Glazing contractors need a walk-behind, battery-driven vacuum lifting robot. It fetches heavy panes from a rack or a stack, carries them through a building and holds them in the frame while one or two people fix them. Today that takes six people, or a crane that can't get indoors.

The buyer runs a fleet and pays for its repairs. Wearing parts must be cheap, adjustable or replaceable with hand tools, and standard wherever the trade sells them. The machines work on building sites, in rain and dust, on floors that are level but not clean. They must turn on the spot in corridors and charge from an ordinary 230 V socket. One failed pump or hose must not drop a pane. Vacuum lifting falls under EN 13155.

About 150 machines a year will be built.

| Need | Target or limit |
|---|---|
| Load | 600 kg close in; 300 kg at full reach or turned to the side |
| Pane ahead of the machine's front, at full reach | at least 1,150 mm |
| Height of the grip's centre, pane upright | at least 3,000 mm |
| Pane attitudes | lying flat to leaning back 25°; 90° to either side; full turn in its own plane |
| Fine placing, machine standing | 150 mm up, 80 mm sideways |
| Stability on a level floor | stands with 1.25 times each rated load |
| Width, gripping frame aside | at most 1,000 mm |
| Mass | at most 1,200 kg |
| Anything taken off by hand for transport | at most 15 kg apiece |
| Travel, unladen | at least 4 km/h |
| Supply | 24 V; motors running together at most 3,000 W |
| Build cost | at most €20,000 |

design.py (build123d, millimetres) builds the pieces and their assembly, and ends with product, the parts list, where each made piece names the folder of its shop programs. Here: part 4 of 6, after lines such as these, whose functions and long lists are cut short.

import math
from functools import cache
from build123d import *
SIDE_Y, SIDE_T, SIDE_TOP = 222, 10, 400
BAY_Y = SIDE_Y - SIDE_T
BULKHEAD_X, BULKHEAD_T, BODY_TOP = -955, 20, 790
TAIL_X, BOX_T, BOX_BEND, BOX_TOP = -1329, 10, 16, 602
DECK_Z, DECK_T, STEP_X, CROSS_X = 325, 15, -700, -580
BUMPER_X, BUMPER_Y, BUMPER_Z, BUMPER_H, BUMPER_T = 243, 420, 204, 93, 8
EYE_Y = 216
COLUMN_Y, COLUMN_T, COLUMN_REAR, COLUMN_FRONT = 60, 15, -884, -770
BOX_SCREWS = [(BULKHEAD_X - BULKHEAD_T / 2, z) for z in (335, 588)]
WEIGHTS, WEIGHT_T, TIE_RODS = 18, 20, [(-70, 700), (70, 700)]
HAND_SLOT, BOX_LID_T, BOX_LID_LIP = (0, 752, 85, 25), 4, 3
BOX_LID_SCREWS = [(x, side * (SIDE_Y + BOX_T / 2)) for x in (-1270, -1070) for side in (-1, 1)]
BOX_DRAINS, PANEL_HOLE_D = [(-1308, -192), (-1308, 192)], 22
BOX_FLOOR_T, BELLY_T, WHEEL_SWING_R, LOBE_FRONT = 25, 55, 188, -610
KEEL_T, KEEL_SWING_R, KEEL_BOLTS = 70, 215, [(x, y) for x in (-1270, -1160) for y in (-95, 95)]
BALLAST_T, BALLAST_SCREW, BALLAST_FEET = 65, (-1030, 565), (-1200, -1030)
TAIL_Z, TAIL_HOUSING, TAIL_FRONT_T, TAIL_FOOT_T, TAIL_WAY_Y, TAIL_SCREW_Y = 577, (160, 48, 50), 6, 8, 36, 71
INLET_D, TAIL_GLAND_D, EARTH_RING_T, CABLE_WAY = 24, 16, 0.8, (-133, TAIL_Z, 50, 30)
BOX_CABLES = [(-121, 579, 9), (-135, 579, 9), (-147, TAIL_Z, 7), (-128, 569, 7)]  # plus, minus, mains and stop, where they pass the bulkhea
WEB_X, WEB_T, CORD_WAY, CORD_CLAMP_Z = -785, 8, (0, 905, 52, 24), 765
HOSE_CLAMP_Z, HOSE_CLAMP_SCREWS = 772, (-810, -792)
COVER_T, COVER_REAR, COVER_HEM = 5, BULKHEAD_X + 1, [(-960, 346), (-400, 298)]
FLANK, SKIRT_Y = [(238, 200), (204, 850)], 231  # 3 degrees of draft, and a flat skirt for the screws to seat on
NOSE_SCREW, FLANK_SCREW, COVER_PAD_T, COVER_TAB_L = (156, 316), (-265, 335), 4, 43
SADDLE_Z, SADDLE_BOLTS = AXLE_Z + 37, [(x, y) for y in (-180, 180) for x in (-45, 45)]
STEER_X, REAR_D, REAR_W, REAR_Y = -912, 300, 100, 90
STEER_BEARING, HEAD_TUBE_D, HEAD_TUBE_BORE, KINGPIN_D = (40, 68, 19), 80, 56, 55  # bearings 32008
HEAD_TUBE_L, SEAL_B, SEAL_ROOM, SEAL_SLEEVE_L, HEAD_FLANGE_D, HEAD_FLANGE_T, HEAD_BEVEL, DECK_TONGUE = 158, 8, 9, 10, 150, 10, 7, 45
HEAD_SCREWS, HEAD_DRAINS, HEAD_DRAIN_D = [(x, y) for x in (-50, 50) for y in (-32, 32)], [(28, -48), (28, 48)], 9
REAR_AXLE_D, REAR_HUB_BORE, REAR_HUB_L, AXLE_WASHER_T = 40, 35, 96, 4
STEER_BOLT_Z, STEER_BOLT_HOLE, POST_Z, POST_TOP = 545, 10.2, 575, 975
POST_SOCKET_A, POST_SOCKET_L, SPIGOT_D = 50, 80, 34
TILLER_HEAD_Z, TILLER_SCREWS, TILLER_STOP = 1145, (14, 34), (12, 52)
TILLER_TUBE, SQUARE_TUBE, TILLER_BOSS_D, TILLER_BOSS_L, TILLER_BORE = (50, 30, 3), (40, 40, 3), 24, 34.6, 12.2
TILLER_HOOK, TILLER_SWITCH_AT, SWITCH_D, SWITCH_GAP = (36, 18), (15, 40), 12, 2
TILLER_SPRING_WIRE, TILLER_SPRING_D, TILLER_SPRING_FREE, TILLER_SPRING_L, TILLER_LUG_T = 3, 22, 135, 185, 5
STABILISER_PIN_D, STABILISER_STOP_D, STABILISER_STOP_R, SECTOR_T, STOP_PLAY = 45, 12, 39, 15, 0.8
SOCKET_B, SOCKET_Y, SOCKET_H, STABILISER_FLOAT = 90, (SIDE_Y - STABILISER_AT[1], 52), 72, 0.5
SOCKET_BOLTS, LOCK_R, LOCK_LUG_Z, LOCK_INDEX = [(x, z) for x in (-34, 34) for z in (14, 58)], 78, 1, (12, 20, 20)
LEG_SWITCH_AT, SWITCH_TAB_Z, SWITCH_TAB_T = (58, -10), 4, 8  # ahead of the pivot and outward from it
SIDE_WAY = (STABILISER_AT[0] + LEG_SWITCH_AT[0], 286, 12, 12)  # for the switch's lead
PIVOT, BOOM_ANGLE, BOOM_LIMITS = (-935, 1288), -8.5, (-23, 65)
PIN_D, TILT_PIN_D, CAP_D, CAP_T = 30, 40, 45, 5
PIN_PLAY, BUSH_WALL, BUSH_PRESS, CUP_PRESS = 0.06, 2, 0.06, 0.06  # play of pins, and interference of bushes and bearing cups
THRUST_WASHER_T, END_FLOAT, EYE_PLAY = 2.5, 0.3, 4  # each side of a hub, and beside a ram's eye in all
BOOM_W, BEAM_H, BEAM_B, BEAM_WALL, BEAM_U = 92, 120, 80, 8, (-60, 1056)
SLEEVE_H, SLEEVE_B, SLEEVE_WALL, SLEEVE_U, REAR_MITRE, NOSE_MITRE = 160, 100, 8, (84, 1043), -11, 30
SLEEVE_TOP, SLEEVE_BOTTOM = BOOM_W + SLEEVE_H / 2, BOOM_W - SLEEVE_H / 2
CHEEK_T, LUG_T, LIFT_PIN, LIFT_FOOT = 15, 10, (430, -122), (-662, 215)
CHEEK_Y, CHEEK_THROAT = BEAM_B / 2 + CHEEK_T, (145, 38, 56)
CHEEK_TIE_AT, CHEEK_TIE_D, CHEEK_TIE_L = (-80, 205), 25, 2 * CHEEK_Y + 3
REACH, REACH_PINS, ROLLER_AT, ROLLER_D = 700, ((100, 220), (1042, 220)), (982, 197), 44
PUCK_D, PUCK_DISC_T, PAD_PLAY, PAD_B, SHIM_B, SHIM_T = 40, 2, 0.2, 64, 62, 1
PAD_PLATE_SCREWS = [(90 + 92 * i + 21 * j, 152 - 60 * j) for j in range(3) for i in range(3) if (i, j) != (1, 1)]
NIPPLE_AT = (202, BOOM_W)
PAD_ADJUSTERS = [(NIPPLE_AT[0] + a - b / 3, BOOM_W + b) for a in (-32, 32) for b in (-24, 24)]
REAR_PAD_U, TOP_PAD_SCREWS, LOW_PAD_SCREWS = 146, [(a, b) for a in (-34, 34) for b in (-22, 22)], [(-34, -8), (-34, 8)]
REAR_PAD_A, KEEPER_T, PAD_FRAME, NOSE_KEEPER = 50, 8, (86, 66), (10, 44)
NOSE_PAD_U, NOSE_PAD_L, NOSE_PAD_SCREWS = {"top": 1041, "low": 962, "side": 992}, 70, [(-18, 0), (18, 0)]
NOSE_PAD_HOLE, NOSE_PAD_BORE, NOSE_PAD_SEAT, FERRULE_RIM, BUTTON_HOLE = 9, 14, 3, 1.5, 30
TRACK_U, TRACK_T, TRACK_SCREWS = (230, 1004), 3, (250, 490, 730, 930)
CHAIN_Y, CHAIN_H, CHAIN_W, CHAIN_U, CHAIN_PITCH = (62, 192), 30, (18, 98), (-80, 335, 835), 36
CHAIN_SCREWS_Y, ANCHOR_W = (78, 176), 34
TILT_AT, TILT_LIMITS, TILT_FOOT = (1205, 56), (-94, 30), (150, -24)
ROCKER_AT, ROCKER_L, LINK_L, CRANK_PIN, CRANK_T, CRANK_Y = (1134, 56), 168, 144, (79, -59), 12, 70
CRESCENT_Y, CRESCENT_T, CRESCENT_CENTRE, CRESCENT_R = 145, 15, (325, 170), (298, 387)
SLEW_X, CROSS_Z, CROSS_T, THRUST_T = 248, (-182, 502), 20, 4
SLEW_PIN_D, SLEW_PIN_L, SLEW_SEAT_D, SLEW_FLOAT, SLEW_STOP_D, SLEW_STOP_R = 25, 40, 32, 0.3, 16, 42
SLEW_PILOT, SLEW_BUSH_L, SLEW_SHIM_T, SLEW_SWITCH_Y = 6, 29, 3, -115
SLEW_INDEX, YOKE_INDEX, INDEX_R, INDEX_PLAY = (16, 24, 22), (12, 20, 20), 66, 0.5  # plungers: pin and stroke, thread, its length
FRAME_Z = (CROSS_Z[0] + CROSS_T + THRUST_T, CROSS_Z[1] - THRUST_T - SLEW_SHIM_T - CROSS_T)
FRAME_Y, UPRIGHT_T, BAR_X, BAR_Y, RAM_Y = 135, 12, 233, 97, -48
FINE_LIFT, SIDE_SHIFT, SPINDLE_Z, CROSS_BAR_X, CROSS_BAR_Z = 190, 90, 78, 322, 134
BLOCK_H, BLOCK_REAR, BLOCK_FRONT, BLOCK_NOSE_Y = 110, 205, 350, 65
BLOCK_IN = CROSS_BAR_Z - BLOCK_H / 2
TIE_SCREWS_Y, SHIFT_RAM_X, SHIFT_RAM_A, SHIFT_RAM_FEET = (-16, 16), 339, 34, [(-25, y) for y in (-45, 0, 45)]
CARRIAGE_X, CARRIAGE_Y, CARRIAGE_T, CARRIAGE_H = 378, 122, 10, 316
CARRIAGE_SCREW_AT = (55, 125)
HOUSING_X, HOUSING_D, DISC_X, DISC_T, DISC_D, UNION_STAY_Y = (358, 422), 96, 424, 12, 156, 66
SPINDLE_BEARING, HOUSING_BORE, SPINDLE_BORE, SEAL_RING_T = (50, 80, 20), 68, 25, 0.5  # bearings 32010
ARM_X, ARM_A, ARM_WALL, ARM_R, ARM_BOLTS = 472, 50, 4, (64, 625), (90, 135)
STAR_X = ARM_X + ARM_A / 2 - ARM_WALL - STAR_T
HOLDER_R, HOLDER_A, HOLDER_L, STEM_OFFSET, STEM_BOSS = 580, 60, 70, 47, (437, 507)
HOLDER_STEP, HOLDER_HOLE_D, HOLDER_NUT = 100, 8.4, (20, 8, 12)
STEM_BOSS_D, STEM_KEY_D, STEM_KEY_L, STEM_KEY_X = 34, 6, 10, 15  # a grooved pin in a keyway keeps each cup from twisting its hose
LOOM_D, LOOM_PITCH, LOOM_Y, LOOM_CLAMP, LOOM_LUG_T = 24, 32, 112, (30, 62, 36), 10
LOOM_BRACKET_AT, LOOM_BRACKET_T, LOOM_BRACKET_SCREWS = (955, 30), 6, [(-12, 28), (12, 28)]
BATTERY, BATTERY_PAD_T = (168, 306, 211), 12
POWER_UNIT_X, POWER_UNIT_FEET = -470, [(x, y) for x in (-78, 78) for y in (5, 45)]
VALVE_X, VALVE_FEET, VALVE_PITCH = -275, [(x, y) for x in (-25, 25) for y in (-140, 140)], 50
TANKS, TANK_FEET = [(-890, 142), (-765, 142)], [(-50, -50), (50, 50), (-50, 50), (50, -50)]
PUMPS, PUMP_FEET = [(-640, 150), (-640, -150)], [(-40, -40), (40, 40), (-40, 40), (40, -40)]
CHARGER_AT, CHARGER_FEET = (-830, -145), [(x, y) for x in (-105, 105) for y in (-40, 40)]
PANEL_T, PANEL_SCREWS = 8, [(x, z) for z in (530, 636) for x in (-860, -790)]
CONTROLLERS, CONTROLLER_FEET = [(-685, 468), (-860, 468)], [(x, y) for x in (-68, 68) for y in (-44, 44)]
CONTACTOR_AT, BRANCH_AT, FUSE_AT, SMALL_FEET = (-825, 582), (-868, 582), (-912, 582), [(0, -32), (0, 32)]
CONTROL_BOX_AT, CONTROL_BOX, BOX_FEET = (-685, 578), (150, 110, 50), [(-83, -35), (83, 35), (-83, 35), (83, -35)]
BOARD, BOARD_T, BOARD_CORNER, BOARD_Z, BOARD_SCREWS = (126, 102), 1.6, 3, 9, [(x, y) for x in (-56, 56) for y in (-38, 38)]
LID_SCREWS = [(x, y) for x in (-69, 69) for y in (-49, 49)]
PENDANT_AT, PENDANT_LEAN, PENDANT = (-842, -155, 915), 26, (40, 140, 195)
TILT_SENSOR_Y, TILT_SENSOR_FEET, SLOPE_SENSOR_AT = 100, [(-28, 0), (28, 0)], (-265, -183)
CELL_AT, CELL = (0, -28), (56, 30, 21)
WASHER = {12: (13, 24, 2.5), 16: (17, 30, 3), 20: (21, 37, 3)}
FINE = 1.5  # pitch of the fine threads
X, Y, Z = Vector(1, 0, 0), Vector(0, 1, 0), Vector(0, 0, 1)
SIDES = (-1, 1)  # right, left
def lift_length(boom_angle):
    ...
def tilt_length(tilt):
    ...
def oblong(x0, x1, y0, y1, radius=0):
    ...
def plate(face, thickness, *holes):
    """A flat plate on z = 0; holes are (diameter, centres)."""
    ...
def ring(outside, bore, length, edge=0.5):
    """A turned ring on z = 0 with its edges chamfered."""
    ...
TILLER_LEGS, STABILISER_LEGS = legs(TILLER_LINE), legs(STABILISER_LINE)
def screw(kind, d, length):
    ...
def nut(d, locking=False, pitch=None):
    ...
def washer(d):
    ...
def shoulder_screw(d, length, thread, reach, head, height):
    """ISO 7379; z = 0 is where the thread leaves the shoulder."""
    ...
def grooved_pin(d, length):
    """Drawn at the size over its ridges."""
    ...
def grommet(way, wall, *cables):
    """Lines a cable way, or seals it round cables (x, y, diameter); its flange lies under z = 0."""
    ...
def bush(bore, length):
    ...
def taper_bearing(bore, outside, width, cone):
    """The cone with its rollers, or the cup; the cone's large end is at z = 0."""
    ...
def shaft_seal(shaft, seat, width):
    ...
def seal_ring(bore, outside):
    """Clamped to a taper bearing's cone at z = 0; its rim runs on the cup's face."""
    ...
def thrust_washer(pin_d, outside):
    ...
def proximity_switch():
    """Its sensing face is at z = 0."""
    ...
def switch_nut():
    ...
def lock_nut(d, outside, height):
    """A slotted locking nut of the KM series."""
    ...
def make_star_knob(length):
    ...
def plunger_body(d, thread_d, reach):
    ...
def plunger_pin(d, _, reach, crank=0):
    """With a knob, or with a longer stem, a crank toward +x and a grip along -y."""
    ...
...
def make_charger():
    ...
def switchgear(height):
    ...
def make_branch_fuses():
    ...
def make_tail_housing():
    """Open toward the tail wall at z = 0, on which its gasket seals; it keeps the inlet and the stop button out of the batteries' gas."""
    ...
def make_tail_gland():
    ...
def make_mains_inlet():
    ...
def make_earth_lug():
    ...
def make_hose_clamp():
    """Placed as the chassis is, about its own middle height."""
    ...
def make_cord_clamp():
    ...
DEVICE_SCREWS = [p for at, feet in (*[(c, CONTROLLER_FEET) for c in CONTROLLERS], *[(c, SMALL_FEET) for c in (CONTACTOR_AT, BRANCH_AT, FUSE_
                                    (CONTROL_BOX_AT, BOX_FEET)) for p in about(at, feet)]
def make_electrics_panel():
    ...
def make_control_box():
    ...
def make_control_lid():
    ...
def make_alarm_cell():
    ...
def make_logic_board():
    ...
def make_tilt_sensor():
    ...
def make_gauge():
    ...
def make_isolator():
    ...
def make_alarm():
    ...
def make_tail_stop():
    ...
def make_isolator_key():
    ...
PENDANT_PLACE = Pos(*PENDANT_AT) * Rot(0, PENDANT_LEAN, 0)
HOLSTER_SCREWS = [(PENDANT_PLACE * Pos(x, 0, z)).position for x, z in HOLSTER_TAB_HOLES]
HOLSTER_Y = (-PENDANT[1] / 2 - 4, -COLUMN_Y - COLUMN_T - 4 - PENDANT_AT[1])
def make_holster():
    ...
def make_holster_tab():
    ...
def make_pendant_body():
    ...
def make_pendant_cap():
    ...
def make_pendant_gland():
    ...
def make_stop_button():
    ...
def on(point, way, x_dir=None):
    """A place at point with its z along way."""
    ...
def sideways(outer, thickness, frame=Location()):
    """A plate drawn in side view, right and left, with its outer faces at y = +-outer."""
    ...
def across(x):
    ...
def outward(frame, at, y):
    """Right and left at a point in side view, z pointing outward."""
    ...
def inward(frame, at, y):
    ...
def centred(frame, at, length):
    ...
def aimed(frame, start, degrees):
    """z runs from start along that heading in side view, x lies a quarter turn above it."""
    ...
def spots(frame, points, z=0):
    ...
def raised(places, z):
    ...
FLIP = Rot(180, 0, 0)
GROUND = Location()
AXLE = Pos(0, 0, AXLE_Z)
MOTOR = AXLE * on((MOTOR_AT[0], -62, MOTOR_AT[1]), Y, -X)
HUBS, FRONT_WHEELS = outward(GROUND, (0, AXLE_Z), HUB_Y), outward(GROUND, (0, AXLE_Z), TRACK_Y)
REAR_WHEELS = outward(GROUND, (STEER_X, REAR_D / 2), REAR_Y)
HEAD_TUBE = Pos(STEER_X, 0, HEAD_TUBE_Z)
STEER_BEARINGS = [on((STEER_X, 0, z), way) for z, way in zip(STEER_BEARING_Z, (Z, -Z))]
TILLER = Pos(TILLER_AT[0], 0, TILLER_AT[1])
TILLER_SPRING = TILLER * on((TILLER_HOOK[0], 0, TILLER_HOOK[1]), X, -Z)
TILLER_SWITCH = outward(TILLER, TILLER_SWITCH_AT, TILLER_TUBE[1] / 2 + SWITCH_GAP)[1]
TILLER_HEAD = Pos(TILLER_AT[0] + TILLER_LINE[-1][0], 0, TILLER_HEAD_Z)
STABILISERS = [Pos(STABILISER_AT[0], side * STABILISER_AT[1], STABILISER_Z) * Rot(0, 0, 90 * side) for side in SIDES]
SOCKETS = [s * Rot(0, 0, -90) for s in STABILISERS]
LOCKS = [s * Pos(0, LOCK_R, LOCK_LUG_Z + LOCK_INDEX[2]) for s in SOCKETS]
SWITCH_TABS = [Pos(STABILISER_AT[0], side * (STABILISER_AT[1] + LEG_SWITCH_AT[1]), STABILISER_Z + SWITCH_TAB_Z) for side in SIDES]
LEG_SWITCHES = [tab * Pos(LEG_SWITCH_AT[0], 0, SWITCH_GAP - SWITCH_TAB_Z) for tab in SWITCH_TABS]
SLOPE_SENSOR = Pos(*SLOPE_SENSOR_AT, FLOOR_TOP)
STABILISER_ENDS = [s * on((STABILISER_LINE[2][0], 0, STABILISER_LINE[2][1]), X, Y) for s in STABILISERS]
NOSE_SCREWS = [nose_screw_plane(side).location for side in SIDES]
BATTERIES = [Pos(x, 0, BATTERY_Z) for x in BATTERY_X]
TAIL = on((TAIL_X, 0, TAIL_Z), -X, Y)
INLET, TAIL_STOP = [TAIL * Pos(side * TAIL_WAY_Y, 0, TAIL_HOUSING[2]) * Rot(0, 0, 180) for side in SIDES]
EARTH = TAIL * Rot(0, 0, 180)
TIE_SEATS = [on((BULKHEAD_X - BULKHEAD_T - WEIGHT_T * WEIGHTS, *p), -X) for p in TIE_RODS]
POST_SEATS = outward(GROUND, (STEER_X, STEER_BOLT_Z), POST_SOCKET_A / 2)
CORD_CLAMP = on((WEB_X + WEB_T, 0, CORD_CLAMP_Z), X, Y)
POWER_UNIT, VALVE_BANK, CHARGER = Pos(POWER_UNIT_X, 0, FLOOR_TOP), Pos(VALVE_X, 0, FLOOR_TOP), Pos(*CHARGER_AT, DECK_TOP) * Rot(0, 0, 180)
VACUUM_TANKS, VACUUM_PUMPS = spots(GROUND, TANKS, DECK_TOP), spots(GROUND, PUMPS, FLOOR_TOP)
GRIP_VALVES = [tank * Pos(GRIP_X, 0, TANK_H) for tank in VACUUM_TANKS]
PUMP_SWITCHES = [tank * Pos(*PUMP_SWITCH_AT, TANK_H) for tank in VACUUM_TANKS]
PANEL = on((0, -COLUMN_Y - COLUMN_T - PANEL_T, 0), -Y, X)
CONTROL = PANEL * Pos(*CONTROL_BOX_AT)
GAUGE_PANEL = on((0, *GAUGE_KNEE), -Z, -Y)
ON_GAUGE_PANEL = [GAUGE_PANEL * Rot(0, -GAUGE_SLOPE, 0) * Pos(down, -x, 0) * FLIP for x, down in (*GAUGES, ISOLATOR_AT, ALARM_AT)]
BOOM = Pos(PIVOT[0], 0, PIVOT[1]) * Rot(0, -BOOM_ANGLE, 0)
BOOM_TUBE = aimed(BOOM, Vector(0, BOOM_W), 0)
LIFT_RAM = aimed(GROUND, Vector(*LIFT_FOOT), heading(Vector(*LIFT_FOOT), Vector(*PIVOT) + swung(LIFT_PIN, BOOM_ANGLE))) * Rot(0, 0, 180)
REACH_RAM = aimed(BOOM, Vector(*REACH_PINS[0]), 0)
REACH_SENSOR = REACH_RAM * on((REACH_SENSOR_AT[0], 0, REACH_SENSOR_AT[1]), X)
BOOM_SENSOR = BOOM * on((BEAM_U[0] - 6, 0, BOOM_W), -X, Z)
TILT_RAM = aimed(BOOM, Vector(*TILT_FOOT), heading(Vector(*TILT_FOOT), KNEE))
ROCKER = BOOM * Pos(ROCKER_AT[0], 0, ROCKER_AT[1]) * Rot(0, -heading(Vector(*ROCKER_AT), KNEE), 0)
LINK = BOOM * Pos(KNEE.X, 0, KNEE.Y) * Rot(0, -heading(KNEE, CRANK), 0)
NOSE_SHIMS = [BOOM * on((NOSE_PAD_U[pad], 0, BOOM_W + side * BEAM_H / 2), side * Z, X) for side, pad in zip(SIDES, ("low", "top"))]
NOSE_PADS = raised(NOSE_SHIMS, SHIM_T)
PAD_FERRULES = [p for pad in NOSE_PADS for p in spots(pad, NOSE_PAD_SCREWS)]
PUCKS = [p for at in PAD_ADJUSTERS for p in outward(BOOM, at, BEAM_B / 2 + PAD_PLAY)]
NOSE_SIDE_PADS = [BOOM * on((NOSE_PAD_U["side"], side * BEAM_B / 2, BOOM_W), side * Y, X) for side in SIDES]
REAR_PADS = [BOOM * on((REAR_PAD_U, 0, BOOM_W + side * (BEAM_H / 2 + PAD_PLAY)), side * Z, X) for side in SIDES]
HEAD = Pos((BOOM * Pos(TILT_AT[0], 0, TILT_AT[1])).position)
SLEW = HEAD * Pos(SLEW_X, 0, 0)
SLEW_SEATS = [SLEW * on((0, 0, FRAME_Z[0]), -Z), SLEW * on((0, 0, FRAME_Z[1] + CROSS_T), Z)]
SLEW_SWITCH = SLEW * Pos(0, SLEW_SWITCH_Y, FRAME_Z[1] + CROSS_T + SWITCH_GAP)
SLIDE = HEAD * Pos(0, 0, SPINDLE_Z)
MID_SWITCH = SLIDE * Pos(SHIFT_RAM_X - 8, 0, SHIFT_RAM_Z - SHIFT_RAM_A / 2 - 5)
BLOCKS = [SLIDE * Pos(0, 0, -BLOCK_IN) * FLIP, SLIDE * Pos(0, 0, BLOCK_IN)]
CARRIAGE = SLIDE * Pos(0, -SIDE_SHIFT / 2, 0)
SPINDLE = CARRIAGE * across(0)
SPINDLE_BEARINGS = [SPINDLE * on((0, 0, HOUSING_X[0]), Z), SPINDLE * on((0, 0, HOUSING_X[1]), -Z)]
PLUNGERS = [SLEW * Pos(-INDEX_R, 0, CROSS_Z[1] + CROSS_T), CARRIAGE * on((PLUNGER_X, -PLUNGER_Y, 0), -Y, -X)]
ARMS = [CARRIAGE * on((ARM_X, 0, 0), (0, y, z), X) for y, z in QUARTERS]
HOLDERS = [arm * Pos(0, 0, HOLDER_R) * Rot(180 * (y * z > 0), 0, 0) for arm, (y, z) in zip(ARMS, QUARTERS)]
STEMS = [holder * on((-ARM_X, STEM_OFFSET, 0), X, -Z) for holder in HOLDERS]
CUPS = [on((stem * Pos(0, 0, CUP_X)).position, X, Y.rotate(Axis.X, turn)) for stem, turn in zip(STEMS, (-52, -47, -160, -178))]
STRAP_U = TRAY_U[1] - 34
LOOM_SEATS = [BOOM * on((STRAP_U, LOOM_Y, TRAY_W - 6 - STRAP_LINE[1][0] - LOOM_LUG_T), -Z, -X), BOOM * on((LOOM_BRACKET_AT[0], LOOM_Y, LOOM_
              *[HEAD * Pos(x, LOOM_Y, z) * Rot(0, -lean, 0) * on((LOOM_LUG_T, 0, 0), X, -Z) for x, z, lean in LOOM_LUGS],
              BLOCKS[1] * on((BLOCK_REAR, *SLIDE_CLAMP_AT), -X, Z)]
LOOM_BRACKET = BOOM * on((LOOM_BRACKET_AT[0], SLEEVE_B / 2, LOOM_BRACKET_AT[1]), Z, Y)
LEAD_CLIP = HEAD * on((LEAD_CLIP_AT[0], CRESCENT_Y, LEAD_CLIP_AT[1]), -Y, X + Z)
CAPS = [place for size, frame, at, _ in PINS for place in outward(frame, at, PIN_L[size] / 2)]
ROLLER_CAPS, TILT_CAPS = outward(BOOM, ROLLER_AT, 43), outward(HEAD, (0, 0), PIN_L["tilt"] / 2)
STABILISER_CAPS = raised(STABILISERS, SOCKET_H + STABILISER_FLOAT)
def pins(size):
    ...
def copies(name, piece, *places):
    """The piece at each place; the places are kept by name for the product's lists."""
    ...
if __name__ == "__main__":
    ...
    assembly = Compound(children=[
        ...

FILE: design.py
        *copies("Head flange", make_head_flange(), HEAD_TUBE),  # Head flange
        *copies("Head screw", screw("ISO10642", 10, 20), *[p * FLIP for p in spots(HEAD_TUBE, HEAD_SCREWS)]),  # Head screw
        *copies("Bumper", make_bumper(), Pos(0, 0, BUMPER_Z) * across(BUMPER_X)),  # Bumper
        *copies("Tow eye", make_tow_eye(), *sideways(EYE_Y + SIDE_T / 2, SIDE_T, Pos(BUMPER_X + BUMPER_T, 0, BUMPER_Z + BUMPER_H / 2))),  # Tow eye
        *copies("Cover tab", make_cover_tab(), *raised(NOSE_SCREWS, -COVER_T - COVER_PAD_T - 6)),  # Cover tab
        *copies("Stabiliser socket", make_stabiliser_socket(), *SOCKETS),  # Stabiliser socket
        *copies("Stabiliser lug", make_stabiliser_lug(), *raised(SOCKETS, LOCK_LUG_Z)),  # Stabiliser lug
        *copies("Switch tab", make_switch_tab(), *SWITCH_TABS),  # Switch tab
        *copies("Leg switch", proximity_switch(), *LEG_SWITCHES),  # Leg switch
        *copies("Side grommet", grommet(SIDE_WAY, SIDE_T), *outward(GROUND, SIDE_WAY, BAY_Y)),  # Side grommet
        *copies("Socket bolt", screw("ISO4017", 10, 100), *[s * on((x, SOCKET_Y[1], z), Y) for s in SOCKETS for x, z in SOCKET_BOLTS]),  # Socket bolt
        *copies("Gauge panel", make_gauge_panel(), GAUGE_PANEL),  # Gauge panel
        *copies("Box screw", screw("ISO7380", 6, 20), *[p for at in BOX_SCREWS for p in outward(GROUND, at, SIDE_Y + BOX_T)]),  # Box screw
        *copies("Tail housing", make_tail_housing(), TAIL),  # Tail housing
        *copies("Tail screw", screw("ISO4762", 5, 16), *spots(TAIL, [(side * TAIL_SCREW_Y, 0) for side in SIDES], TAIL_FOOT_T)),  # Tail screw
        *copies("Tail gland", make_tail_gland(), *[TAIL * Pos(side * TAIL_WAY_Y, 0, -BOX_T) * FLIP for side in SIDES]),  # Tail gland
        *copies("Mains inlet", make_mains_inlet(), INLET),  # Mains inlet
        *copies("Tail stop", make_tail_stop(), TAIL_STOP),  # Tail stop
        *copies("Earth washer", ring(11, 6.4, EARTH_RING_T, 0), EARTH),  # Earth washer
        *copies("Earth lug", make_earth_lug(), EARTH * Pos(0, 0, EARTH_RING_T)),  # Earth lug
        *copies("Earth screw", screw("ISO4762", 6, 10), EARTH * Pos(0, 0, 2 * EARTH_RING_T)),  # Earth screw
        *copies("Bulkhead grommet", grommet(CABLE_WAY, BULKHEAD_T, *BOX_CABLES), on((BULKHEAD_X, *CABLE_WAY[:2]), -X, Y)),  # Bulkhead grommet
        *copies("Web grommet", grommet(CORD_WAY, WEB_T), on((WEB_X + WEB_T, *CORD_WAY[:2]), -X, Y)),  # Web grommet
        *copies("Belly plate", make_belly_plate(), Pos(0, 0, DECK_Z - BELLY_T)),  # Belly plate
        *copies("Ballast slab", make_ballast_slab(), *sideways(SIDE_Y, BALLAST_T)),  # Ballast slab
        *copies("Ballast screw", screw("ISO7380", 10, 25), *outward(GROUND, BALLAST_SCREW, SIDE_Y + BOX_T)),  # Ballast screw
        *copies("Ballast bolt", screw("ISO4017", 10, 100), *[on((*p, DECK_Z - BELLY_T), -Z) for p in BALLAST_BOLTS]),  # Ballast bolt
        *copies("Keel plate", make_keel_plate(), Pos(0, 0, DECK_Z - BELLY_T - KEEL_T)),  # Keel plate
        *copies("Keel bolt", screw("ISO4017", 12, 90), *[on((*p, DECK_Z - BELLY_T - KEEL_T), -Z) for p in KEEL_BOLTS]),  # Keel bolt
        *copies("Battery pad", plate(oblong(-25, 25, -125, 125), BATTERY_PAD_T), Pos(CLAMP_X, 0, CLAMP_Z - BATTERY_PAD_T)),  # Battery pad
        *copies("Battery", make_battery(), *BATTERIES),  # Battery
        *copies("Battery clamp", make_battery_clamp(), Pos(CLAMP_X, 0, CLAMP_Z)),  # Battery clamp
        *copies("Clamp screw", screw("ISO4762", 8, 20), *[Pos(CLAMP_X, s * (SIDE_Y - BALLAST_T / 2), CLAMP_Z + 6) for s in SIDES]),  # Clamp screw
        *copies("Box lid", make_box_lid(), Pos(0, 0, BOX_TOP)),  # Box lid
        *copies("Box lid screw", screw("ISO10642", 5, 12), *spots(GROUND, BOX_LID_SCREWS, BOX_TOP + BOX_LID_T)),  # Box lid screw
        *copies("Counterweight", make_counterweight(), *[across(BULKHEAD_X - BULKHEAD_T - WEIGHT_T * (k + 1)) for k in range(WEIGHTS)]),  # Counterweight
        *copies("Tie washer", washer(16), *TIE_SEATS),  # Tie washer
        *copies("Tie rod", make_tie_rod(), *raised(TIE_SEATS, -WEIGHT_T * WEIGHTS)),  # Tie rod
        *copies("Tie nut", nut(16), *raised(TIE_SEATS, WASHER[16][2])),  # Tie nut
        *copies("Cover", make_cover(), GROUND),  # Cover
        *copies("Cover pad", ring(20, 6.2, COVER_PAD_T, 0), *raised(NOSE_SCREWS, -COVER_T - COVER_PAD_T), *outward(GROUND, FLANK_SCREW, SIDE_Y)),  # Cover pad
        *copies("Cover washer", ring(18, 6.2, 2, 0), *NOSE_SCREWS, *outward(GROUND, FLANK_SCREW, SKIRT_Y)),  # Cover washer
        *copies("Cover screw", screw("ISO7380", 6, 20), *raised(NOSE_SCREWS, 2), *outward(GROUND, FLANK_SCREW, SKIRT_Y + 2)),  # Cover screw

        *copies("Axle case", make_axle_case(), AXLE),  # Axle case
        *copies("Axle motor", make_axle_motor(), MOTOR),  # Axle motor
        *copies("Axle brake", make_axle_brake(), MOTOR * Pos(0, 0, 170)),  # Axle brake
        *copies("Half shaft", make_half_shaft(), *HUBS),  # Half shaft
        *copies("Saddle bolt", screw("ISO4017", 10, 25), *[on((*p, SADDLE_Z - 10), -Z) for p in SADDLE_BOLTS]),  # Saddle bolt
        *copies("Front rim", make_front_rim(), *FRONT_WHEELS),  # Front rim
        *copies("Front tyre", make_front_tyre(), *FRONT_WHEELS),  # Front tyre
        *copies("Wheel nut", nut(12, True), *[p for hub in HUBS for p in spots(hub, stud_circle(), 4)]),  # Wheel nut

        *copies("Steering cup", taper_bearing(*STEER_BEARING, False), *STEER_BEARINGS),  # Steering cup
        *copies("Steering cone", taper_bearing(*STEER_BEARING, True), *STEER_BEARINGS),  # Steering cone
        *copies("Steering seal", shaft_seal(KINGPIN_D, STEER_BEARING[1], SEAL_B), *raised(STEER_BEARINGS, -SEAL_B - 0.2)),  # Steering seal
        *copies("Seal sleeve", make_seal_sleeve(), Pos(STEER_X, 0, STEER_BEARING_Z[1])),  # Seal sleeve
        *copies("Kingpin", make_kingpin(), Pos(STEER_X, 0, KINGPIN_Z)),  # Kingpin
        *copies("Kingpin nut", lock_nut(40, 58, 9), Pos(STEER_X, 0, KINGPIN_Z + KINGPIN_NUT)),  # Kingpin nut
        *copies("Rear axle", make_rear_axle(), on((STEER_X, 0, REAR_D / 2), Y)),  # Rear axle
        *copies("Rear rim", make_rear_rim(), *REAR_WHEELS),  # Rear rim
        *copies("Rear tyre", make_rear_tyre(), *REAR_WHEELS),  # Rear tyre
        *copies("Axle washer", ring(50, 21, AXLE_WASHER_T, 0), *raised(REAR_WHEELS, REAR_HUB_END)),  # Axle washer
        *copies("Axle nut", nut(20, True, FINE), *raised(REAR_WHEELS, REAR_HUB_END + AXLE_WASHER_T)),  # Axle nut
        *copies("Steering post", make_steering_post(), Pos(STEER_X, 0, POST_Z)),  # Steering post
        *copies("Post socket", make_post_socket(), Pos(STEER_X, 0, POST_Z - POST_SOCKET_L)),  # Post socket
        *copies("Post bolt", screw("ISO4017", 10, 65), POST_SEATS[0]),  # Post bolt
        *copies("Post nut", nut(10, True), POST_SEATS[1]),  # Post nut
        *copies("Steering arm", make_steering_arm(), *sideways(28, 8)),  # Steering arm
        *copies("Tiller stop", make_tiller_stop(), *[centred(GROUND, (p.X, p.Y), TILLER_STOP[1]) for p in TILLER_STOPS]),  # Tiller stop
        *copies("Tiller foot", make_tiller_foot(), aimed(TILLER, *TILLER_LEGS[0][:2])),  # Tiller foot
        *copies("Tiller crank", make_tiller_crank(), aimed(TILLER, *TILLER_LEGS[1][:2])),  # Tiller crank
        *copies("Tiller neck", make_tiller_neck(), aimed(TILLER, *TILLER_LEGS[2][:2])),  # Tiller neck
        *copies("Neck plate", make_neck_plate(), TILLER_HEAD * across(TILLER_TUBE[2] - TILLER_TUBE[0] / 2)),  # Neck plate
        *copies("Tiller boss", make_tiller_boss(), centred(TILLER, (0, 0), TILLER_BOSS_L)),  # Tiller boss
        *copies("Tiller lug", make_tiller_lug(), TILLER * Pos(0, 0, TILLER_HOOK[1] - TILLER_LUG_T / 2)),  # Tiller lug
        *copies("Tiller spring", make_tiller_spring(), TILLER_SPRING),  # Tiller spring
        *copies("Tiller switch", proximity_switch(), TILLER_SWITCH),  # Tiller switch
        *copies("Friction washer", ring(24, 12.5, 2.5, 0), *outward(TILLER, (0, 0), 17.5)),  # Friction washer
        *copies("Tiller bolt", screw("ISO4017", 12, 75), outward(TILLER, (0, 0), 28)[0]),  # Tiller bolt
        *copies("Tiller nut", nut(12, True), outward(TILLER, (0, 0), 28)[1]),  # Tiller nut
        *copies("Tiller head", make_tiller_head(), TILLER_HEAD),  # Tiller head
        *copies("Tiller grip", make_tiller_grip(), TILLER_HEAD * Rot(0, 0, 180), TILLER_HEAD),  # Tiller grip
        *copies("Throttle", make_throttle(), TILLER_HEAD * Rot(0, 0, 180), TILLER_HEAD),  # Throttle
        *copies("Belly button", make_belly_button(), TILLER_HEAD * Pos(0, 0, 246)),  # Belly button
        *copies("Tiller screw", screw("ISO4762", 6, 16), *[TILLER_HEAD * on((-30, 0, h), -X) for h in TILLER_SCREWS]),  # Tiller screw

        *copies("Stabiliser root", make_stabiliser_root(), *[aimed(s, *STABILISER_LEGS[0][:2]) for s in STABILISERS]),  # Stabiliser root
        *copies("Stabiliser leg", make_stabiliser_leg(), *[aimed(s, *STABILISER_LEGS[1][:2]) for s in STABILISERS]),  # Stabiliser leg
        *copies("Stabiliser sector", make_stabiliser_sector(), SOCKETS[0] * Rot(0, 180, 0), SOCKETS[1] * Pos(0, 0, -SECTOR_T)),  # Stabiliser sector
        *copies("Stabiliser pin", make_stabiliser_pin(), *raised(STABILISERS, -SECTOR_T)),  # Stabiliser pin
        *copies("Stabiliser end", make_stabiliser_end(), *STABILISER_ENDS),  # Stabiliser end
        *copies("Stabiliser roller", make_stabiliser_roller(), *raised(STABILISER_ENDS, 12.3)),  # Stabiliser roller
        *copies("Roller screw", shoulder_screw(16, 40, 12, 18, 24, 11), *raised(STABILISER_ENDS, 12)),  # Roller screw
        *copies("Stabiliser stop", grooved_pin(STABILISER_STOP_D, 36), *[s * Pos(0, STABILISER_STOP_R, -12) for s in SOCKETS]),  # Stabiliser stop
        *copies("Stabiliser plunger", plunger_body(*LOCK_INDEX), *LOCKS),  # Stabiliser plunger
        *copies("Stabiliser index pin", plunger_pin(*LOCK_INDEX), *LOCKS),  # Stabiliser index pin

        *copies("Pump manifold", make_pump_manifold(), POWER_UNIT),  # Pump manifold
        *copies("Oil tank", make_oil_tank(), POWER_UNIT),  # Oil tank
        *copies("Pump motor", make_pump_motor(), POWER_UNIT),  # Pump motor
        *copies("Valve bank", make_valve_bank(), VALVE_BANK),  # Valve bank
        *copies("Floor screw", screw("ISO4762", 8, 20), *spots(POWER_UNIT, POWER_UNIT_FEET, 8), *spots(VALVE_BANK, VALVE_FEET, 8)),  # Floor screw
        *copies("Slope sensor", make_tilt_sensor(), SLOPE_SENSOR),  # Slope sensor
        *copies("Slope sensor screw", screw("ISO4762", 5, 12), *spots(SLOPE_SENSOR, TILT_SENSOR_FEET, 4)),  # Slope sensor screw
        *copies("Vacuum tank", make_vacuum_tank(), *VACUUM_TANKS),  # Vacuum tank
        *copies("Grip valve", make_grip_valve(), *GRIP_VALVES),  # Grip valve
        *copies("Vacuum switch", sensor(), *[valve * on((-14, 0, SENSE_Z), -X) for valve in GRIP_VALVES]),  # Vacuum switch
        *copies("Pump switch", sensor(), *PUMP_SWITCHES),  # Pump switch
        *copies("Vacuum pump", make_vacuum_pump(), *VACUUM_PUMPS),  # Vacuum pump

        *copies("Charger", make_charger(), CHARGER),  # Charger
        *copies("Deck screw", screw("ISO4762", 6, 16), *[p for t in VACUUM_TANKS for p in spots(t, TANK_FEET, 5)], *[p for t in VACUUM_PUMPS for p in spots(t, PUMP_FEET, 6)], *spots(CHARGER, CHARGER_FEET, 5)),  # Deck screw
        *copies("Electrics panel", make_electrics_panel(), PANEL * Pos(0, 0, -PANEL_T)),  # Electrics panel
        *copies("Panel screw", screw("ISO7380", 8, 20), *spots(PANEL, PANEL_SCREWS)),  # Panel screw
        *copies("Motor controller", make_motor_controller(), *spots(PANEL, CONTROLLERS)),  # Motor controller
        *copies("Contactor", switchgear(66), PANEL * Pos(*CONTACTOR_AT)),  # Contactor
        *copies("Main fuse", switchgear(30), PANEL * Pos(*FUSE_AT)),  # Main fuse
        *copies("Branch fuses", make_branch_fuses(), PANEL * Pos(*BRANCH_AT)),  # Branch fuses
        *copies("Control box", make_control_box(), CONTROL),  # Control box
        *copies("Device screw", screw("ISO4762", 6, 12), *spots(PANEL, DEVICE_SCREWS, 5)),  # Device screw
        *copies("Logic board", make_logic_board(), CONTROL * Pos(0, 0, BOARD_Z)),  # Logic board
        *copies("Board screw", screw("ISO4762", 3, 6), *spots(CONTROL, BOARD_SCREWS, BOARD_Z + BOARD_T)),  # Board screw
        *copies("Control lid", make_control_lid(), CONTROL * Pos(0, 0, CONTROL_BOX[2])),  # Control lid
        *copies("Alarm cell", make_alarm_cell(), CONTROL * Pos(*CELL_AT, CONTROL_BOX[2] - CELL[2])),  # Alarm cell
        *copies("Lid screw", screw("ISO4762", 4, 12), *spots(CONTROL, LID_SCREWS, CONTROL_BOX[2] + 3)),  # Lid screw
        *copies("Vacuum gauge", make_gauge(), *ON_GAUGE_PANEL[:2]),  # Vacuum gauge
        *copies("Gauge nut", ring(50, 40, 6), *raised(ON_GAUGE_PANEL[:2], -9)),  # Gauge nut
        *copies("Isolator", make_isolator(), ON_GAUGE_PANEL[2]),  # Isolator
        *copies("Alarm", make_alarm(), ON_GAUGE_PANEL[3]),  # Alarm
        *copies("Isolator nut", ring(32, PANEL_HOLE_D, 5), ON_GAUGE_PANEL[2], ON_GAUGE_PANEL[3] * Pos(0, 0, -8)),  # Isolator nut
        *copies("Isolator key", make_isolator_key(), ON_GAUGE_PANEL[2] * Pos(0, 0, 9)),  # Isolator key
        *copies("Hose clamp", make_hose_clamp(), Pos(0, 0, HOSE_CLAMP_Z)),  # Hose clamp
        *copies("Hose clamp screw", screw("ISO4762", 6, 16), *[on((x, COLUMN_Y + COLUMN_T + 5, HOSE_CLAMP_Z), Y) for x in HOSE_CLAMP_SCREWS]),  # Hose clamp screw
        *copies("Cord clamp", make_cord_clamp(), CORD_CLAMP),  # Cord clamp
        *copies("Cord clamp screw", screw("ISO4762", 6, 20), CORD_CLAMP * Pos(0, 0, 13.5)),  # Cord clamp screw
        *copies("Holster", make_holster(), PENDANT_PLACE * Pos(0, 0, -3)),  # Holster
        *copies("Holster tab", make_holster_tab(), PENDANT_PLACE * on((0, HOLSTER_Y[1] + 4, 0), -Y, X)),  # Holster tab
        *copies("Holster screw", screw("ISO4762", 6, 16), *[on((p.X, -COLUMN_Y - COLUMN_T - 4, p.Z), -Y) for p in HOLSTER_SCREWS]),  # Holster screw
        *copies("Pendant", make_pendant_body(), PENDANT_PLACE),  # Pendant
        *copies("Pendant cap", make_pendant_cap(), PENDANT_PLACE * Pos(0, 0, 14) * FLIP, PENDANT_PLACE * Pos(0, 0, PENDANT[2] - 14)),  # Pendant cap
        *copies("Pendant gland", make_pendant_gland(), PENDANT_PLACE * FLIP),  # Pendant gland
        *copies("Stop button", make_stop_button(), PENDANT_PLACE * on((-PENDANT[0] / 2, 0, 160), -X)),  # Stop button

        *copies("Beam", make_beam(), BOOM_TUBE),  # Beam
        *copies("Beam end", make_beam_end(), BOOM * across(BEAM_U[0] - 6)),  # Beam end
        *copies("Nose keeper", make_nose_keeper(), *[NOSE_SHIMS[1] * Pos(side * ((NOSE_PAD_L + NOSE_KEEPER[0]) / 2 + PAD_PLAY), 0, 0) for side in SIDES]),  # Nose keeper
        *copies("Boom sensor", make_tilt_sensor(), BOOM_SENSOR),  # Boom sensor
        *copies("Boom sensor screw", screw("ISO4762", 5, 10), *spots(BOOM_SENSOR, TILT_SENSOR_FEET, 4)),  # Boom sensor screw
        *copies("Boom cheek", make_boom_cheek(), *sideways(CHEEK_Y, CHEEK_T, BOOM)),  # Boom cheek
        *copies("Cheek tie", make_cheek_tie(), centred(BOOM, CHEEK_TIE_AT, 2 * CHEEK_Y)),  # Cheek tie
        *copies("Pivot hub", make_pivot_hub(), centred(BOOM, (0, 0), PIVOT_HUB_L)),  # Pivot hub
        *copies("Ear boss", make_ear_boss(), *outward(BOOM, REACH_PINS[0], CHEEK_Y)),  # Ear boss
        *copies("Chain anchor", make_chain_anchor(), BOOM * across(CHAIN_U[0] + CHAIN_H / 2)),  # Chain anchor
        *copies("Pivot bush", bush(PIN_D, 30), *inward(BOOM, (0, 0), PIVOT_HUB_L / 2 - 1)),  # Pivot bush
        *copies("Nose shim", make_nose_shim(), *NOSE_SHIMS),  # Nose shim
        *copies("Nose pad", make_nose_pad(), *NOSE_PADS),  # Nose pad
        *copies("Pad ferrule", make_pad_ferrule(), *PAD_FERRULES),  # Pad ferrule
        *copies("Nose pad screw", screw("ISO7380", 6, 12), *raised(PAD_FERRULES, NOSE_PAD_SEAT + FERRULE_RIM)),  # Nose pad screw
        *copies("Nose side pad", make_nose_side_pad(), *NOSE_SIDE_PADS),  # Nose side pad
        *copies("Sleeve", make_sleeve(), BOOM_TUBE),  # Sleeve
        *copies("Nose plate", make_nose_plate(), *sideways(SLEEVE_B / 2, SLEEVE_WALL, BOOM)),  # Nose plate
        *copies("Nose roof", make_nose_roof(), BOOM * Pos(NOSE_HIGH[0], 0, NOSE_HIGH[1]) * Rot(0, -ROOF_WAY, 0) * Pos(0, 0, -4) * FLIP),  # Nose roof
        *copies("Nose hub", make_nose_hub(), centred(BOOM, TILT_AT, NOSE_HUB_L)),  # Nose hub
        *copies("Reach lug", make_reach_lug(), *sideways(PIN_L["short"] / 2, LUG_T, BOOM)),  # Reach lug
        *copies("Tilt lug", make_tilt_lug(), *sideways(PIN_L["short"] / 2, LUG_T, BOOM)),  # Tilt lug
        *copies("Chain tray", make_chain_tray(), BOOM * on((sum(TRAY_U) / 2, SLEEVE_B / 2, TRAY_W), -Z, Y)),  # Chain tray
        *copies("Chain strap", make_chain_strap(), BOOM * on((STRAP_U, TRAY_Y + 4, TRAY_W - 6), -Y, -Z)),  # Chain strap
        *copies("Chain shelf", make_chain_shelf(), BOOM * on((CHAIN_FOOT_U, SLEEVE_B / 2, CHAIN_W[0] - CHAIN_H / 2 + SHELF_LINE[1][0] - 4), Y, -Z)),  # Chain shelf
        *copies("Tilt bush", bush(TILT_PIN_D, 40), *inward(BOOM, TILT_AT, NOSE_HUB_L / 2 - 1)),  # Tilt bush
        *copies("Roller track", make_roller_track(), BOOM * Pos(0, 0, SLEEVE_TOP)),  # Roller track
        *copies("Track screw", screw("ISO7380", 5, 10), *spots(BOOM, [(u, 0) for u in TRACK_SCREWS], SLEEVE_TOP + TRACK_T)),  # Track screw
        *copies("Rear pad", make_rear_pad(), *REAR_PADS),  # Rear pad
        *copies("Pad frame", make_pad_frame(), *raised(REAR_PADS, THICK_PAD_T - KEEPER_T)),  # Pad frame
        *copies("Rear shim", make_rear_shim(), *raised(REAR_PADS, THICK_PAD_T)),  # Rear shim
        *copies("Rear pad screw", screw("ISO7380", 8, 16), *[p for pad, screws in zip(REAR_PADS, (LOW_PAD_SCREWS, TOP_PAD_SCREWS)) for p in spots(pad, screws, THICK_PAD_T + SHIM_T + SLEEVE_WALL)]),  # Rear pad screw
        *copies("Side puck", make_side_puck(), *PUCKS),  # Side puck
        *copies("Puck disc", make_puck_disc(), *raised(PUCKS, THIN_PAD_T + SLEEVE_WALL - PUCK_DISC_T)),  # Puck disc
        *copies("Pad plate", make_pad_plate(), *sideways(SLEEVE_B / 2 + 6, 6, BOOM)),  # Pad plate
        *copies("Pad plate screw", screw("ISO7380", 8, 14), *[p for at in PAD_PLATE_SCREWS for p in outward(BOOM, at, SLEEVE_B / 2 + 6)]),  # Pad plate screw
        *copies("Pad adjuster", screw("ISO4026", 6, 8), *[p for at in PAD_ADJUSTERS for p in outward(BOOM, at, SLEEVE_B / 2 + 8)]),  # Pad adjuster
        *copies("Grease nipple", make_grease_nipple(), *outward(BOOM, NIPPLE_AT, SLEEVE_B / 2 + 6)),  # Grease nipple
        *copies("Chain fixed run", make_chain_fixed_run(), BOOM),  # Chain fixed run
        *copies("Chain moving run", make_chain_moving_run(), BOOM),  # Chain moving run
        *copies("Anchor screw", screw("ISO7380", 6, 12), *[BOOM * on((CHAIN_U[0] + CHAIN_H / 2 - 4.5, y, ANCHOR_W), -X) for y in CHAIN_SCREWS_Y]),  # Anchor screw
        *copies("Shelf screw", screw("ISO7380", 6, 10), *[BOOM * on((CHAIN_FOOT_U, y, CHAIN_W[0] - CHAIN_H / 2 - 4), -Z) for y in CHAIN_SCREWS_Y]),  # Shelf screw
        *copies("Loom bracket", make_loom_bracket(), LOOM_BRACKET),  # Loom bracket
        *copies("Loom bracket screw", screw("ISO4762", 6, 12), *[LOOM_BRACKET * on((LOOM_BRACKET_T, *p), X) for p in LOOM_BRACKET_SCREWS]),  # Loom bracket screw
        *copies("Loom lug", make_loom_lug(), *raised([LOOM_SEATS[0], *LOOM_SEATS[2:4]], -LOOM_LUG_T)),  # Loom lug
        *copies("Loom clamp", make_loom_clamp(), *LOOM_SEATS),  # Loom clamp
        *copies("Loom screw", screw("ISO4762", 6, 45), *raised(LOOM_SEATS, LOOM_CLAMP[2])),  # Loom screw
        *copies("Lead clip", make_lead_clip(), LEAD_CLIP),  # Lead clip
        *copies("Lead clip screw", screw("ISO7380", 5, 16), LEAD_CLIP * Pos(0, 0, 2)),  # Lead clip screw

        *copies("Lift barrel", make_lift_barrel(), LIFT_RAM),  # Lift barrel
        *copies("Lift rod", make_lift_rod(), LIFT_RAM * Pos(0, 0, lift_length(BOOM_ANGLE))),  # Lift rod
        *copies("Load sensor", sensor(), LIFT_RAM * on((64, 0, LIFT_VALVE_Z + 18), X)),  # Load sensor
        *copies("Reach barrel", make_reach_barrel(), REACH_RAM),  # Reach barrel
        *copies("Reach rod", make_reach_rod(), REACH_RAM * Pos(0, 0, REACH_SHUT)),  # Reach rod
        *copies("Reach sensor", make_reach_sensor(), REACH_SENSOR),  # Reach sensor
        *copies("Ram roller", make_ram_roller(), *outward(BOOM, ROLLER_AT, 27.2)),  # Ram roller
        *copies("Tilt barrel", make_tilt_barrel(), TILT_RAM),  # Tilt barrel
        *copies("Tilt rod", make_tilt_rod(), TILT_RAM * Pos(0, 0, tilt_length(-BOOM_ANGLE))),  # Tilt rod
        *copies("Rocker plate", make_rocker_plate(), *sideways(35, 12, ROCKER)),  # Rocker plate
        *copies("Rocker hub", make_rocker_hub(), centred(ROCKER, (0, 0), ROCKER_HUB_L)),  # Rocker hub
        *copies("Rocker bush", bush(PIN_D, 30), *inward(ROCKER, (0, 0), ROCKER_HUB_L / 2 - 0.5)),  # Rocker bush
        *copies("Knee bush", bush(PIN_D, 12), *inward(ROCKER, (ROCKER_L, 0), 35)),  # Knee bush
        *copies("Link plate", make_link_plate(), *sideways(SLEEVE_B / 2, 12, LINK)),  # Link plate
        *copies("Link spacer", make_link_spacer(), centred(LINK, (LINK_L, 0), 76)),  # Link spacer
        *copies("Link bush", bush(PIN_D, 30), *inward(LINK, (LINK_L, 0), SLEEVE_B / 2)),  # Link bush
        *copies("Link washer", make_link_washer(), *outward(HEAD, CRANK_PIN, SLEEVE_B / 2 + 0.3)),  # Link washer
        *copies("Thrust washer", thrust_washer(PIN_D, 46), *outward(GROUND, PIVOT, PIVOT_HUB_L / 2 + END_FLOAT), *outward(BOOM, ROCKER_AT, ROCKER_HUB_L / 2 + END_FLOAT)),  # Thrust washer
        *copies("Tilt washer", thrust_washer(TILT_PIN_D, 62), *outward(HEAD, (0, 0), NOSE_HUB_L / 2 + END_FLOAT)),  # Tilt washer
        *copies("Pivot pin", make_pivot_pin(), *pins("pivot")),  # Pivot pin
        *copies("Foot pin", make_foot_pin(), *pins("foot")),  # Foot pin
        *copies("Lift pin", make_lift_pin(), *pins("lift")),  # Lift pin
        *copies("Long pin", make_long_pin(), *pins("long")),  # Long pin
        *copies("Middle pin", make_middle_pin(), *pins("middle")),  # Middle pin
        *copies("Short pin", make_short_pin(), *pins("short")),  # Short pin
        *copies("Tilt pin", make_tilt_pin(), centred(HEAD, (0, 0), PIN_L["tilt"])),  # Tilt pin
        *copies("Pin cap", make_pin_cap(), *CAPS, *ROLLER_CAPS),  # Pin cap
        *copies("Tilt cap", make_tilt_cap(), *TILT_CAPS, *STABILISER_CAPS),  # Tilt cap
        *copies("Cap screw", screw("ISO7380", 10, 20), *raised([*CAPS, *ROLLER_CAPS, *STABILISER_CAPS, *TILT_CAPS], CAP_T)),  # Cap screw

        *copies("Crescent", make_crescent(), *sideways(CRESCENT_Y + CRESCENT_T, CRESCENT_T, HEAD)),  # Crescent
        *copies("Crescent hub", make_crescent_hub(), *outward(HEAD, (0, 0), PIN_L["long"] / 2)),  # Crescent hub
        *copies("Crank lever", make_crank_lever(), *sideways(PIN_L["long"] / 2, CRANK_T, HEAD)),  # Crank lever
        *copies("Lower bridge", make_lower_bridge(), SLEW * Pos(0, 0, CROSS_Z[0])),  # Lower bridge
        *copies("Upper bridge", make_upper_bridge(), SLEW * Pos(0, 0, CROSS_Z[1])),  # Upper bridge
        *copies("Slew bush", make_slew_bush(), *[seat * Pos(0, 0, shim + SLEW_FLOAT) for seat, shim in zip(SLEW_SEATS, (0, SLEW_SHIM_T))]),  # Slew bush
        *copies("Slew shim", ring(42, SLEW_PIN_D + 0.1, SLEW_SHIM_T, 0), SLEW_SEATS[1]),  # Slew shim
        *copies("Slew pin", shoulder_screw(SLEW_PIN_D, SLEW_PIN_L, 20, 27, 36, 18), *raised(SLEW_SEATS, -SLEW_PILOT)),  # Slew pin
        *copies("Tilt sensor", make_tilt_sensor(), SLEW * Pos(0, TILT_SENSOR_Y, CROSS_Z[1] + CROSS_T)),  # Tilt sensor
        *copies("Sensor screw", screw("ISO4762", 5, 12), *spots(SLEW, about((0, TILT_SENSOR_Y), TILT_SENSOR_FEET), CROSS_Z[1] + CROSS_T + 4)),  # Sensor screw
        *copies("Slew switch", proximity_switch(), SLEW_SWITCH),  # Slew switch
        *copies("Switch nut", switch_nut(), outward(TILLER, TILLER_SWITCH_AT, 28)[1], SLEW * Pos(0, SLEW_SWITCH_Y, CROSS_Z[1] + CROSS_T), *raised(LEG_SWITCHES, SWITCH_TAB_Z + SWITCH_TAB_T - SWITCH_GAP)),  # Switch nut
        *copies("Slew plunger", plunger_body(*SLEW_INDEX), PLUNGERS[0]),  # Slew plunger
        *copies("Slew index pin", plunger_pin(*SLEW_INDEX), PLUNGERS[0]),  # Slew index pin
        *copies("Frame foot", make_frame_foot(), SLEW * Pos(0, 0, FRAME_Z[0])),  # Frame foot
        *copies("Frame top", make_frame_top(), SLEW * Pos(0, 0, FRAME_Z[1])),  # Frame top
        *copies("Frame upright", make_frame_upright(), *sideways(FRAME_Y, UPRIGHT_T, HEAD)),  # Frame upright
        *copies("Slew stop", grooved_pin(SLEW_STOP_D, 36), SLEW * Pos(SLEW_STOP_R, 0, FRAME_Z[0] - 16)),  # Slew stop
        *copies("Guide bar", make_guide_bar(), *[HEAD * Pos(BAR_X, side * BAR_Y, FRAME_Z[0]) for side in SIDES]),  # Guide bar
        *copies("Bar screw", screw("ISO4026", 10, 16), *[HEAD * on((BAR_X + (PIN_D - PIN_PLAY) / 2 + 16, side * BAR_Y, z + CROSS_T / 2), X) for z in FRAME_Z for side in SIDES]),  # Bar screw
        *copies("Slide block", make_slide_block(), *BLOCKS),  # Slide block
        *copies("Guide bush", bush(PIN_D, 40), *[b * on((BAR_X, side * BAR_Y, BLOCK_H), -Z) for b in BLOCKS for side in SIDES]),  # Guide bush
        *copies("Cross bush", bush(PIN_D, 30), *[p for z in SIDES for p in inward(SLIDE, (CROSS_BAR_X, z * CROSS_BAR_Z), BLOCK_NOSE_Y)]),  # Cross bush
        *copies("Tie plate", make_tie_plate(), SLIDE * across(BLOCK_REAR - 8)),  # Tie plate
        *copies("Tie screw", screw("ISO7380", 8, 25), *[SLIDE * on((BLOCK_REAR - 8, *p), -X) for p in TIE_SCREWS]),  # Tie screw
        *copies("Fine barrel", make_fine_barrel(), SLIDE * Pos(BAR_X, RAM_Y, BLOCK_IN)),  # Fine barrel
        *copies("Fine rod", make_fine_rod(), HEAD * Pos(BAR_X, RAM_Y, FRAME_Z[0] + CROSS_T)),  # Fine rod
        *copies("Fine barrel screw", screw("ISO4762", 12, 130), BLOCKS[1] * Pos(BAR_X, RAM_Y, BLOCK_H)),  # Fine barrel screw
        *copies("Fine rod screw", screw("ISO10642", 10, 35), HEAD * on((BAR_X, RAM_Y, FRAME_Z[0]), -Z)),  # Fine rod screw
        *copies("Shift barrel", make_shift_barrel(), SLIDE * Pos(SHIFT_RAM_X, 0, SHIFT_RAM_Z)),  # Shift barrel
        *copies("Shift rod", make_shift_rod(), CARRIAGE * on((SHIFT_RAM_X, CARRIAGE_Y - CARRIAGE_T, SHIFT_RAM_Z), -Y)),  # Shift rod
        *copies("Mid switch", make_mid_switch(), MID_SWITCH),  # Mid switch
        *copies("Shift barrel screw", screw("ISO4762", 6, 20), *[SLIDE * on((SHIFT_RAM_X + x, y, BLOCK_IN - 8), -Z) for x, y in SHIFT_RAM_FEET]),  # Shift barrel screw
        *copies("Shift rod screw", screw("ISO7380", 8, 25), outward(CARRIAGE, (SHIFT_RAM_X, SHIFT_RAM_Z), CARRIAGE_Y)[1]),  # Shift rod screw
        *copies("Carriage", make_carriage(), CARRIAGE * on((CARRIAGE_FRONT, 0, 0), -X, -Y)),  # Carriage
        *copies("Carriage rib", make_carriage_rib(), *[CARRIAGE * Rot(turn, 0, 0) * on((0, CARRIAGE_T / 2, 0), -Y, X) for turn in (0, 180)]),  # Carriage rib
        *copies("Carriage screw", screw("ISO4762", 10, 12), CARRIAGE * on((CARRIAGE_FRONT, *CARRIAGE_SCREW_AT), X)),  # Carriage screw
        *copies("Plunger lug", make_plunger_lug(), sideways(PLUNGER_Y, YOKE_INDEX[2], CARRIAGE)[0]),  # Plunger lug
        *copies("Yoke plunger", plunger_body(*YOKE_INDEX), PLUNGERS[1]),  # Yoke plunger
        *copies("Yoke index pin", plunger_pin(*YOKE_INDEX, crank=YOKE_GRIP), PLUNGERS[1]),  # Yoke index pin
        *copies("Spindle housing", make_spindle_housing(), SPINDLE_BEARINGS[0]),  # Spindle housing
        *copies("Cross bar", make_cross_bar(), *pins("bar")),  # Cross bar
        *copies("Spindle cup", taper_bearing(*SPINDLE_BEARING, False), *SPINDLE_BEARINGS),  # Spindle cup
        *copies("Spindle cone", taper_bearing(*SPINDLE_BEARING, True), *SPINDLE_BEARINGS),  # Spindle cone
        *copies("Spindle seal", seal_ring(*SPINDLE_BEARING[:2]), *SPINDLE_BEARINGS),  # Spindle seal
        *copies("Spindle", make_spindle(), SPINDLE),  # Spindle
        *copies("Spindle nut", lock_nut(50, 70, 11), SPINDLE_BEARINGS[0] * Pos(0, 0, -SEAL_RING_T) * FLIP),  # Spindle nut

        *copies("Index disc", make_index_disc(), SPINDLE * Pos(0, 0, DISC_X)),  # Index disc
        *copies("Hub star", make_hub_star(), SPINDLE * Pos(0, 0, STAR_X)),  # Hub star
        *copies("Union stator", make_union_stator(), SPINDLE),  # Union stator
        *copies("Union rotor", make_union_rotor(), SPINDLE),  # Union rotor
        *copies("Union screw", screw("ISO4762", 6, 60), SPINDLE * on((UNION_STAY_Y, 0, SPINDLE_X[0] - 16), -Z)),  # Union screw
        *copies("Hub manifold", make_hub_manifold(), SPINDLE * Pos(0, 0, SPINDLE_X[1])),  # Hub manifold
        *copies("Yoke arm", make_yoke_arm(), *ARMS),  # Yoke arm
        *copies("Arm bolt", screw("ISO4017", 10, 30), *[arm * on((ARM_A / 2, 0, r), X) for arm in ARMS for r in ARM_BOLTS]),  # Arm bolt
        *copies("Arm plug", make_arm_plug(), *raised(ARMS, ARM_R[1])),  # Arm plug
        *copies("Holder sleeve", make_holder_sleeve(), *[holder * Pos(1, 0, 0) for holder in HOLDERS]),  # Holder sleeve
        *copies("Holder nut", make_holder_nut(), *[holder * on((1 + side * HOLDER_A / 2, 0, 0), side * X) for holder in HOLDERS for side in SIDES]),  # Holder nut
        *copies("Stem boss", make_stem_boss(), *raised(STEMS, STEM_BOSS[0])),  # Stem boss
        *copies("Star knob", make_star_knob(20), *[holder * on((ARM_A / 2 + 20, 0, 0), X) for holder in HOLDERS]),  # Star knob
        *copies("Holder screw", screw("ISO4762", 8, 16), *[holder * on((1 - HOLDER_A / 2 - HOLDER_NUT[1], 0, 0), -X) for holder in HOLDERS]),  # Holder screw
        *copies("Cup stem", make_cup_stem(), *STEMS),  # Cup stem
        *copies("Stem key", grooved_pin(STEM_KEY_D, STEM_KEY_L), *[stem * on((0, STEM_BOSS_D / 2 - STEM_KEY_L, STEM_BOSS[0] + STEM_KEY_X), Y) for stem in STEMS]),  # Stem key
        *copies("Cup spring", make_cup_spring(), *raised(STEMS, STEM_BOSS[1])),  # Cup spring
        *copies("Stem washer", washer(12), *[p * FLIP for p in raised(STEMS, STEM_BOSS[0])]),  # Stem washer
        *copies("Stem nut", nut(12, True, FINE), *[p * FLIP for p in raised(STEMS, STEM_BOSS[0] - WASHER[12][2])]),  # Stem nut
        *copies("Cup plate", make_cup_plate(), *CUPS),  # Cup plate
        *copies("Cup pad", make_cup_pad(), *CUPS),  # Cup pad
        *copies("Cup lock screw", screw("ISO4026", 8, 16), *[cup * on((-24, 0, CUP_LOCK_Z), -X) for cup in CUPS]),  # Cup lock screw
    ])

    STEEL, BLUE, ZINC, BLACK = "structural steel S355", "#14569f paint", "zinc steel", "black plastic"
    U, W = Plane(BOOM).x_dir, Plane(BOOM).z_dir
    SIDE_NAMES = ((1, "right", -1), (2, "left", 1))
    LIFT_RANGE, TILT_RANGE = [a - BOOM_ANGLE for a in BOOM_LIMITS], [a + BOOM_ANGLE for a in TILT_LIMITS]
    ROLLER_CAP, STABILISER_CAP, TILT_CAP = len(CAPS), len(CAPS) + 2, len(CAPS) + 4
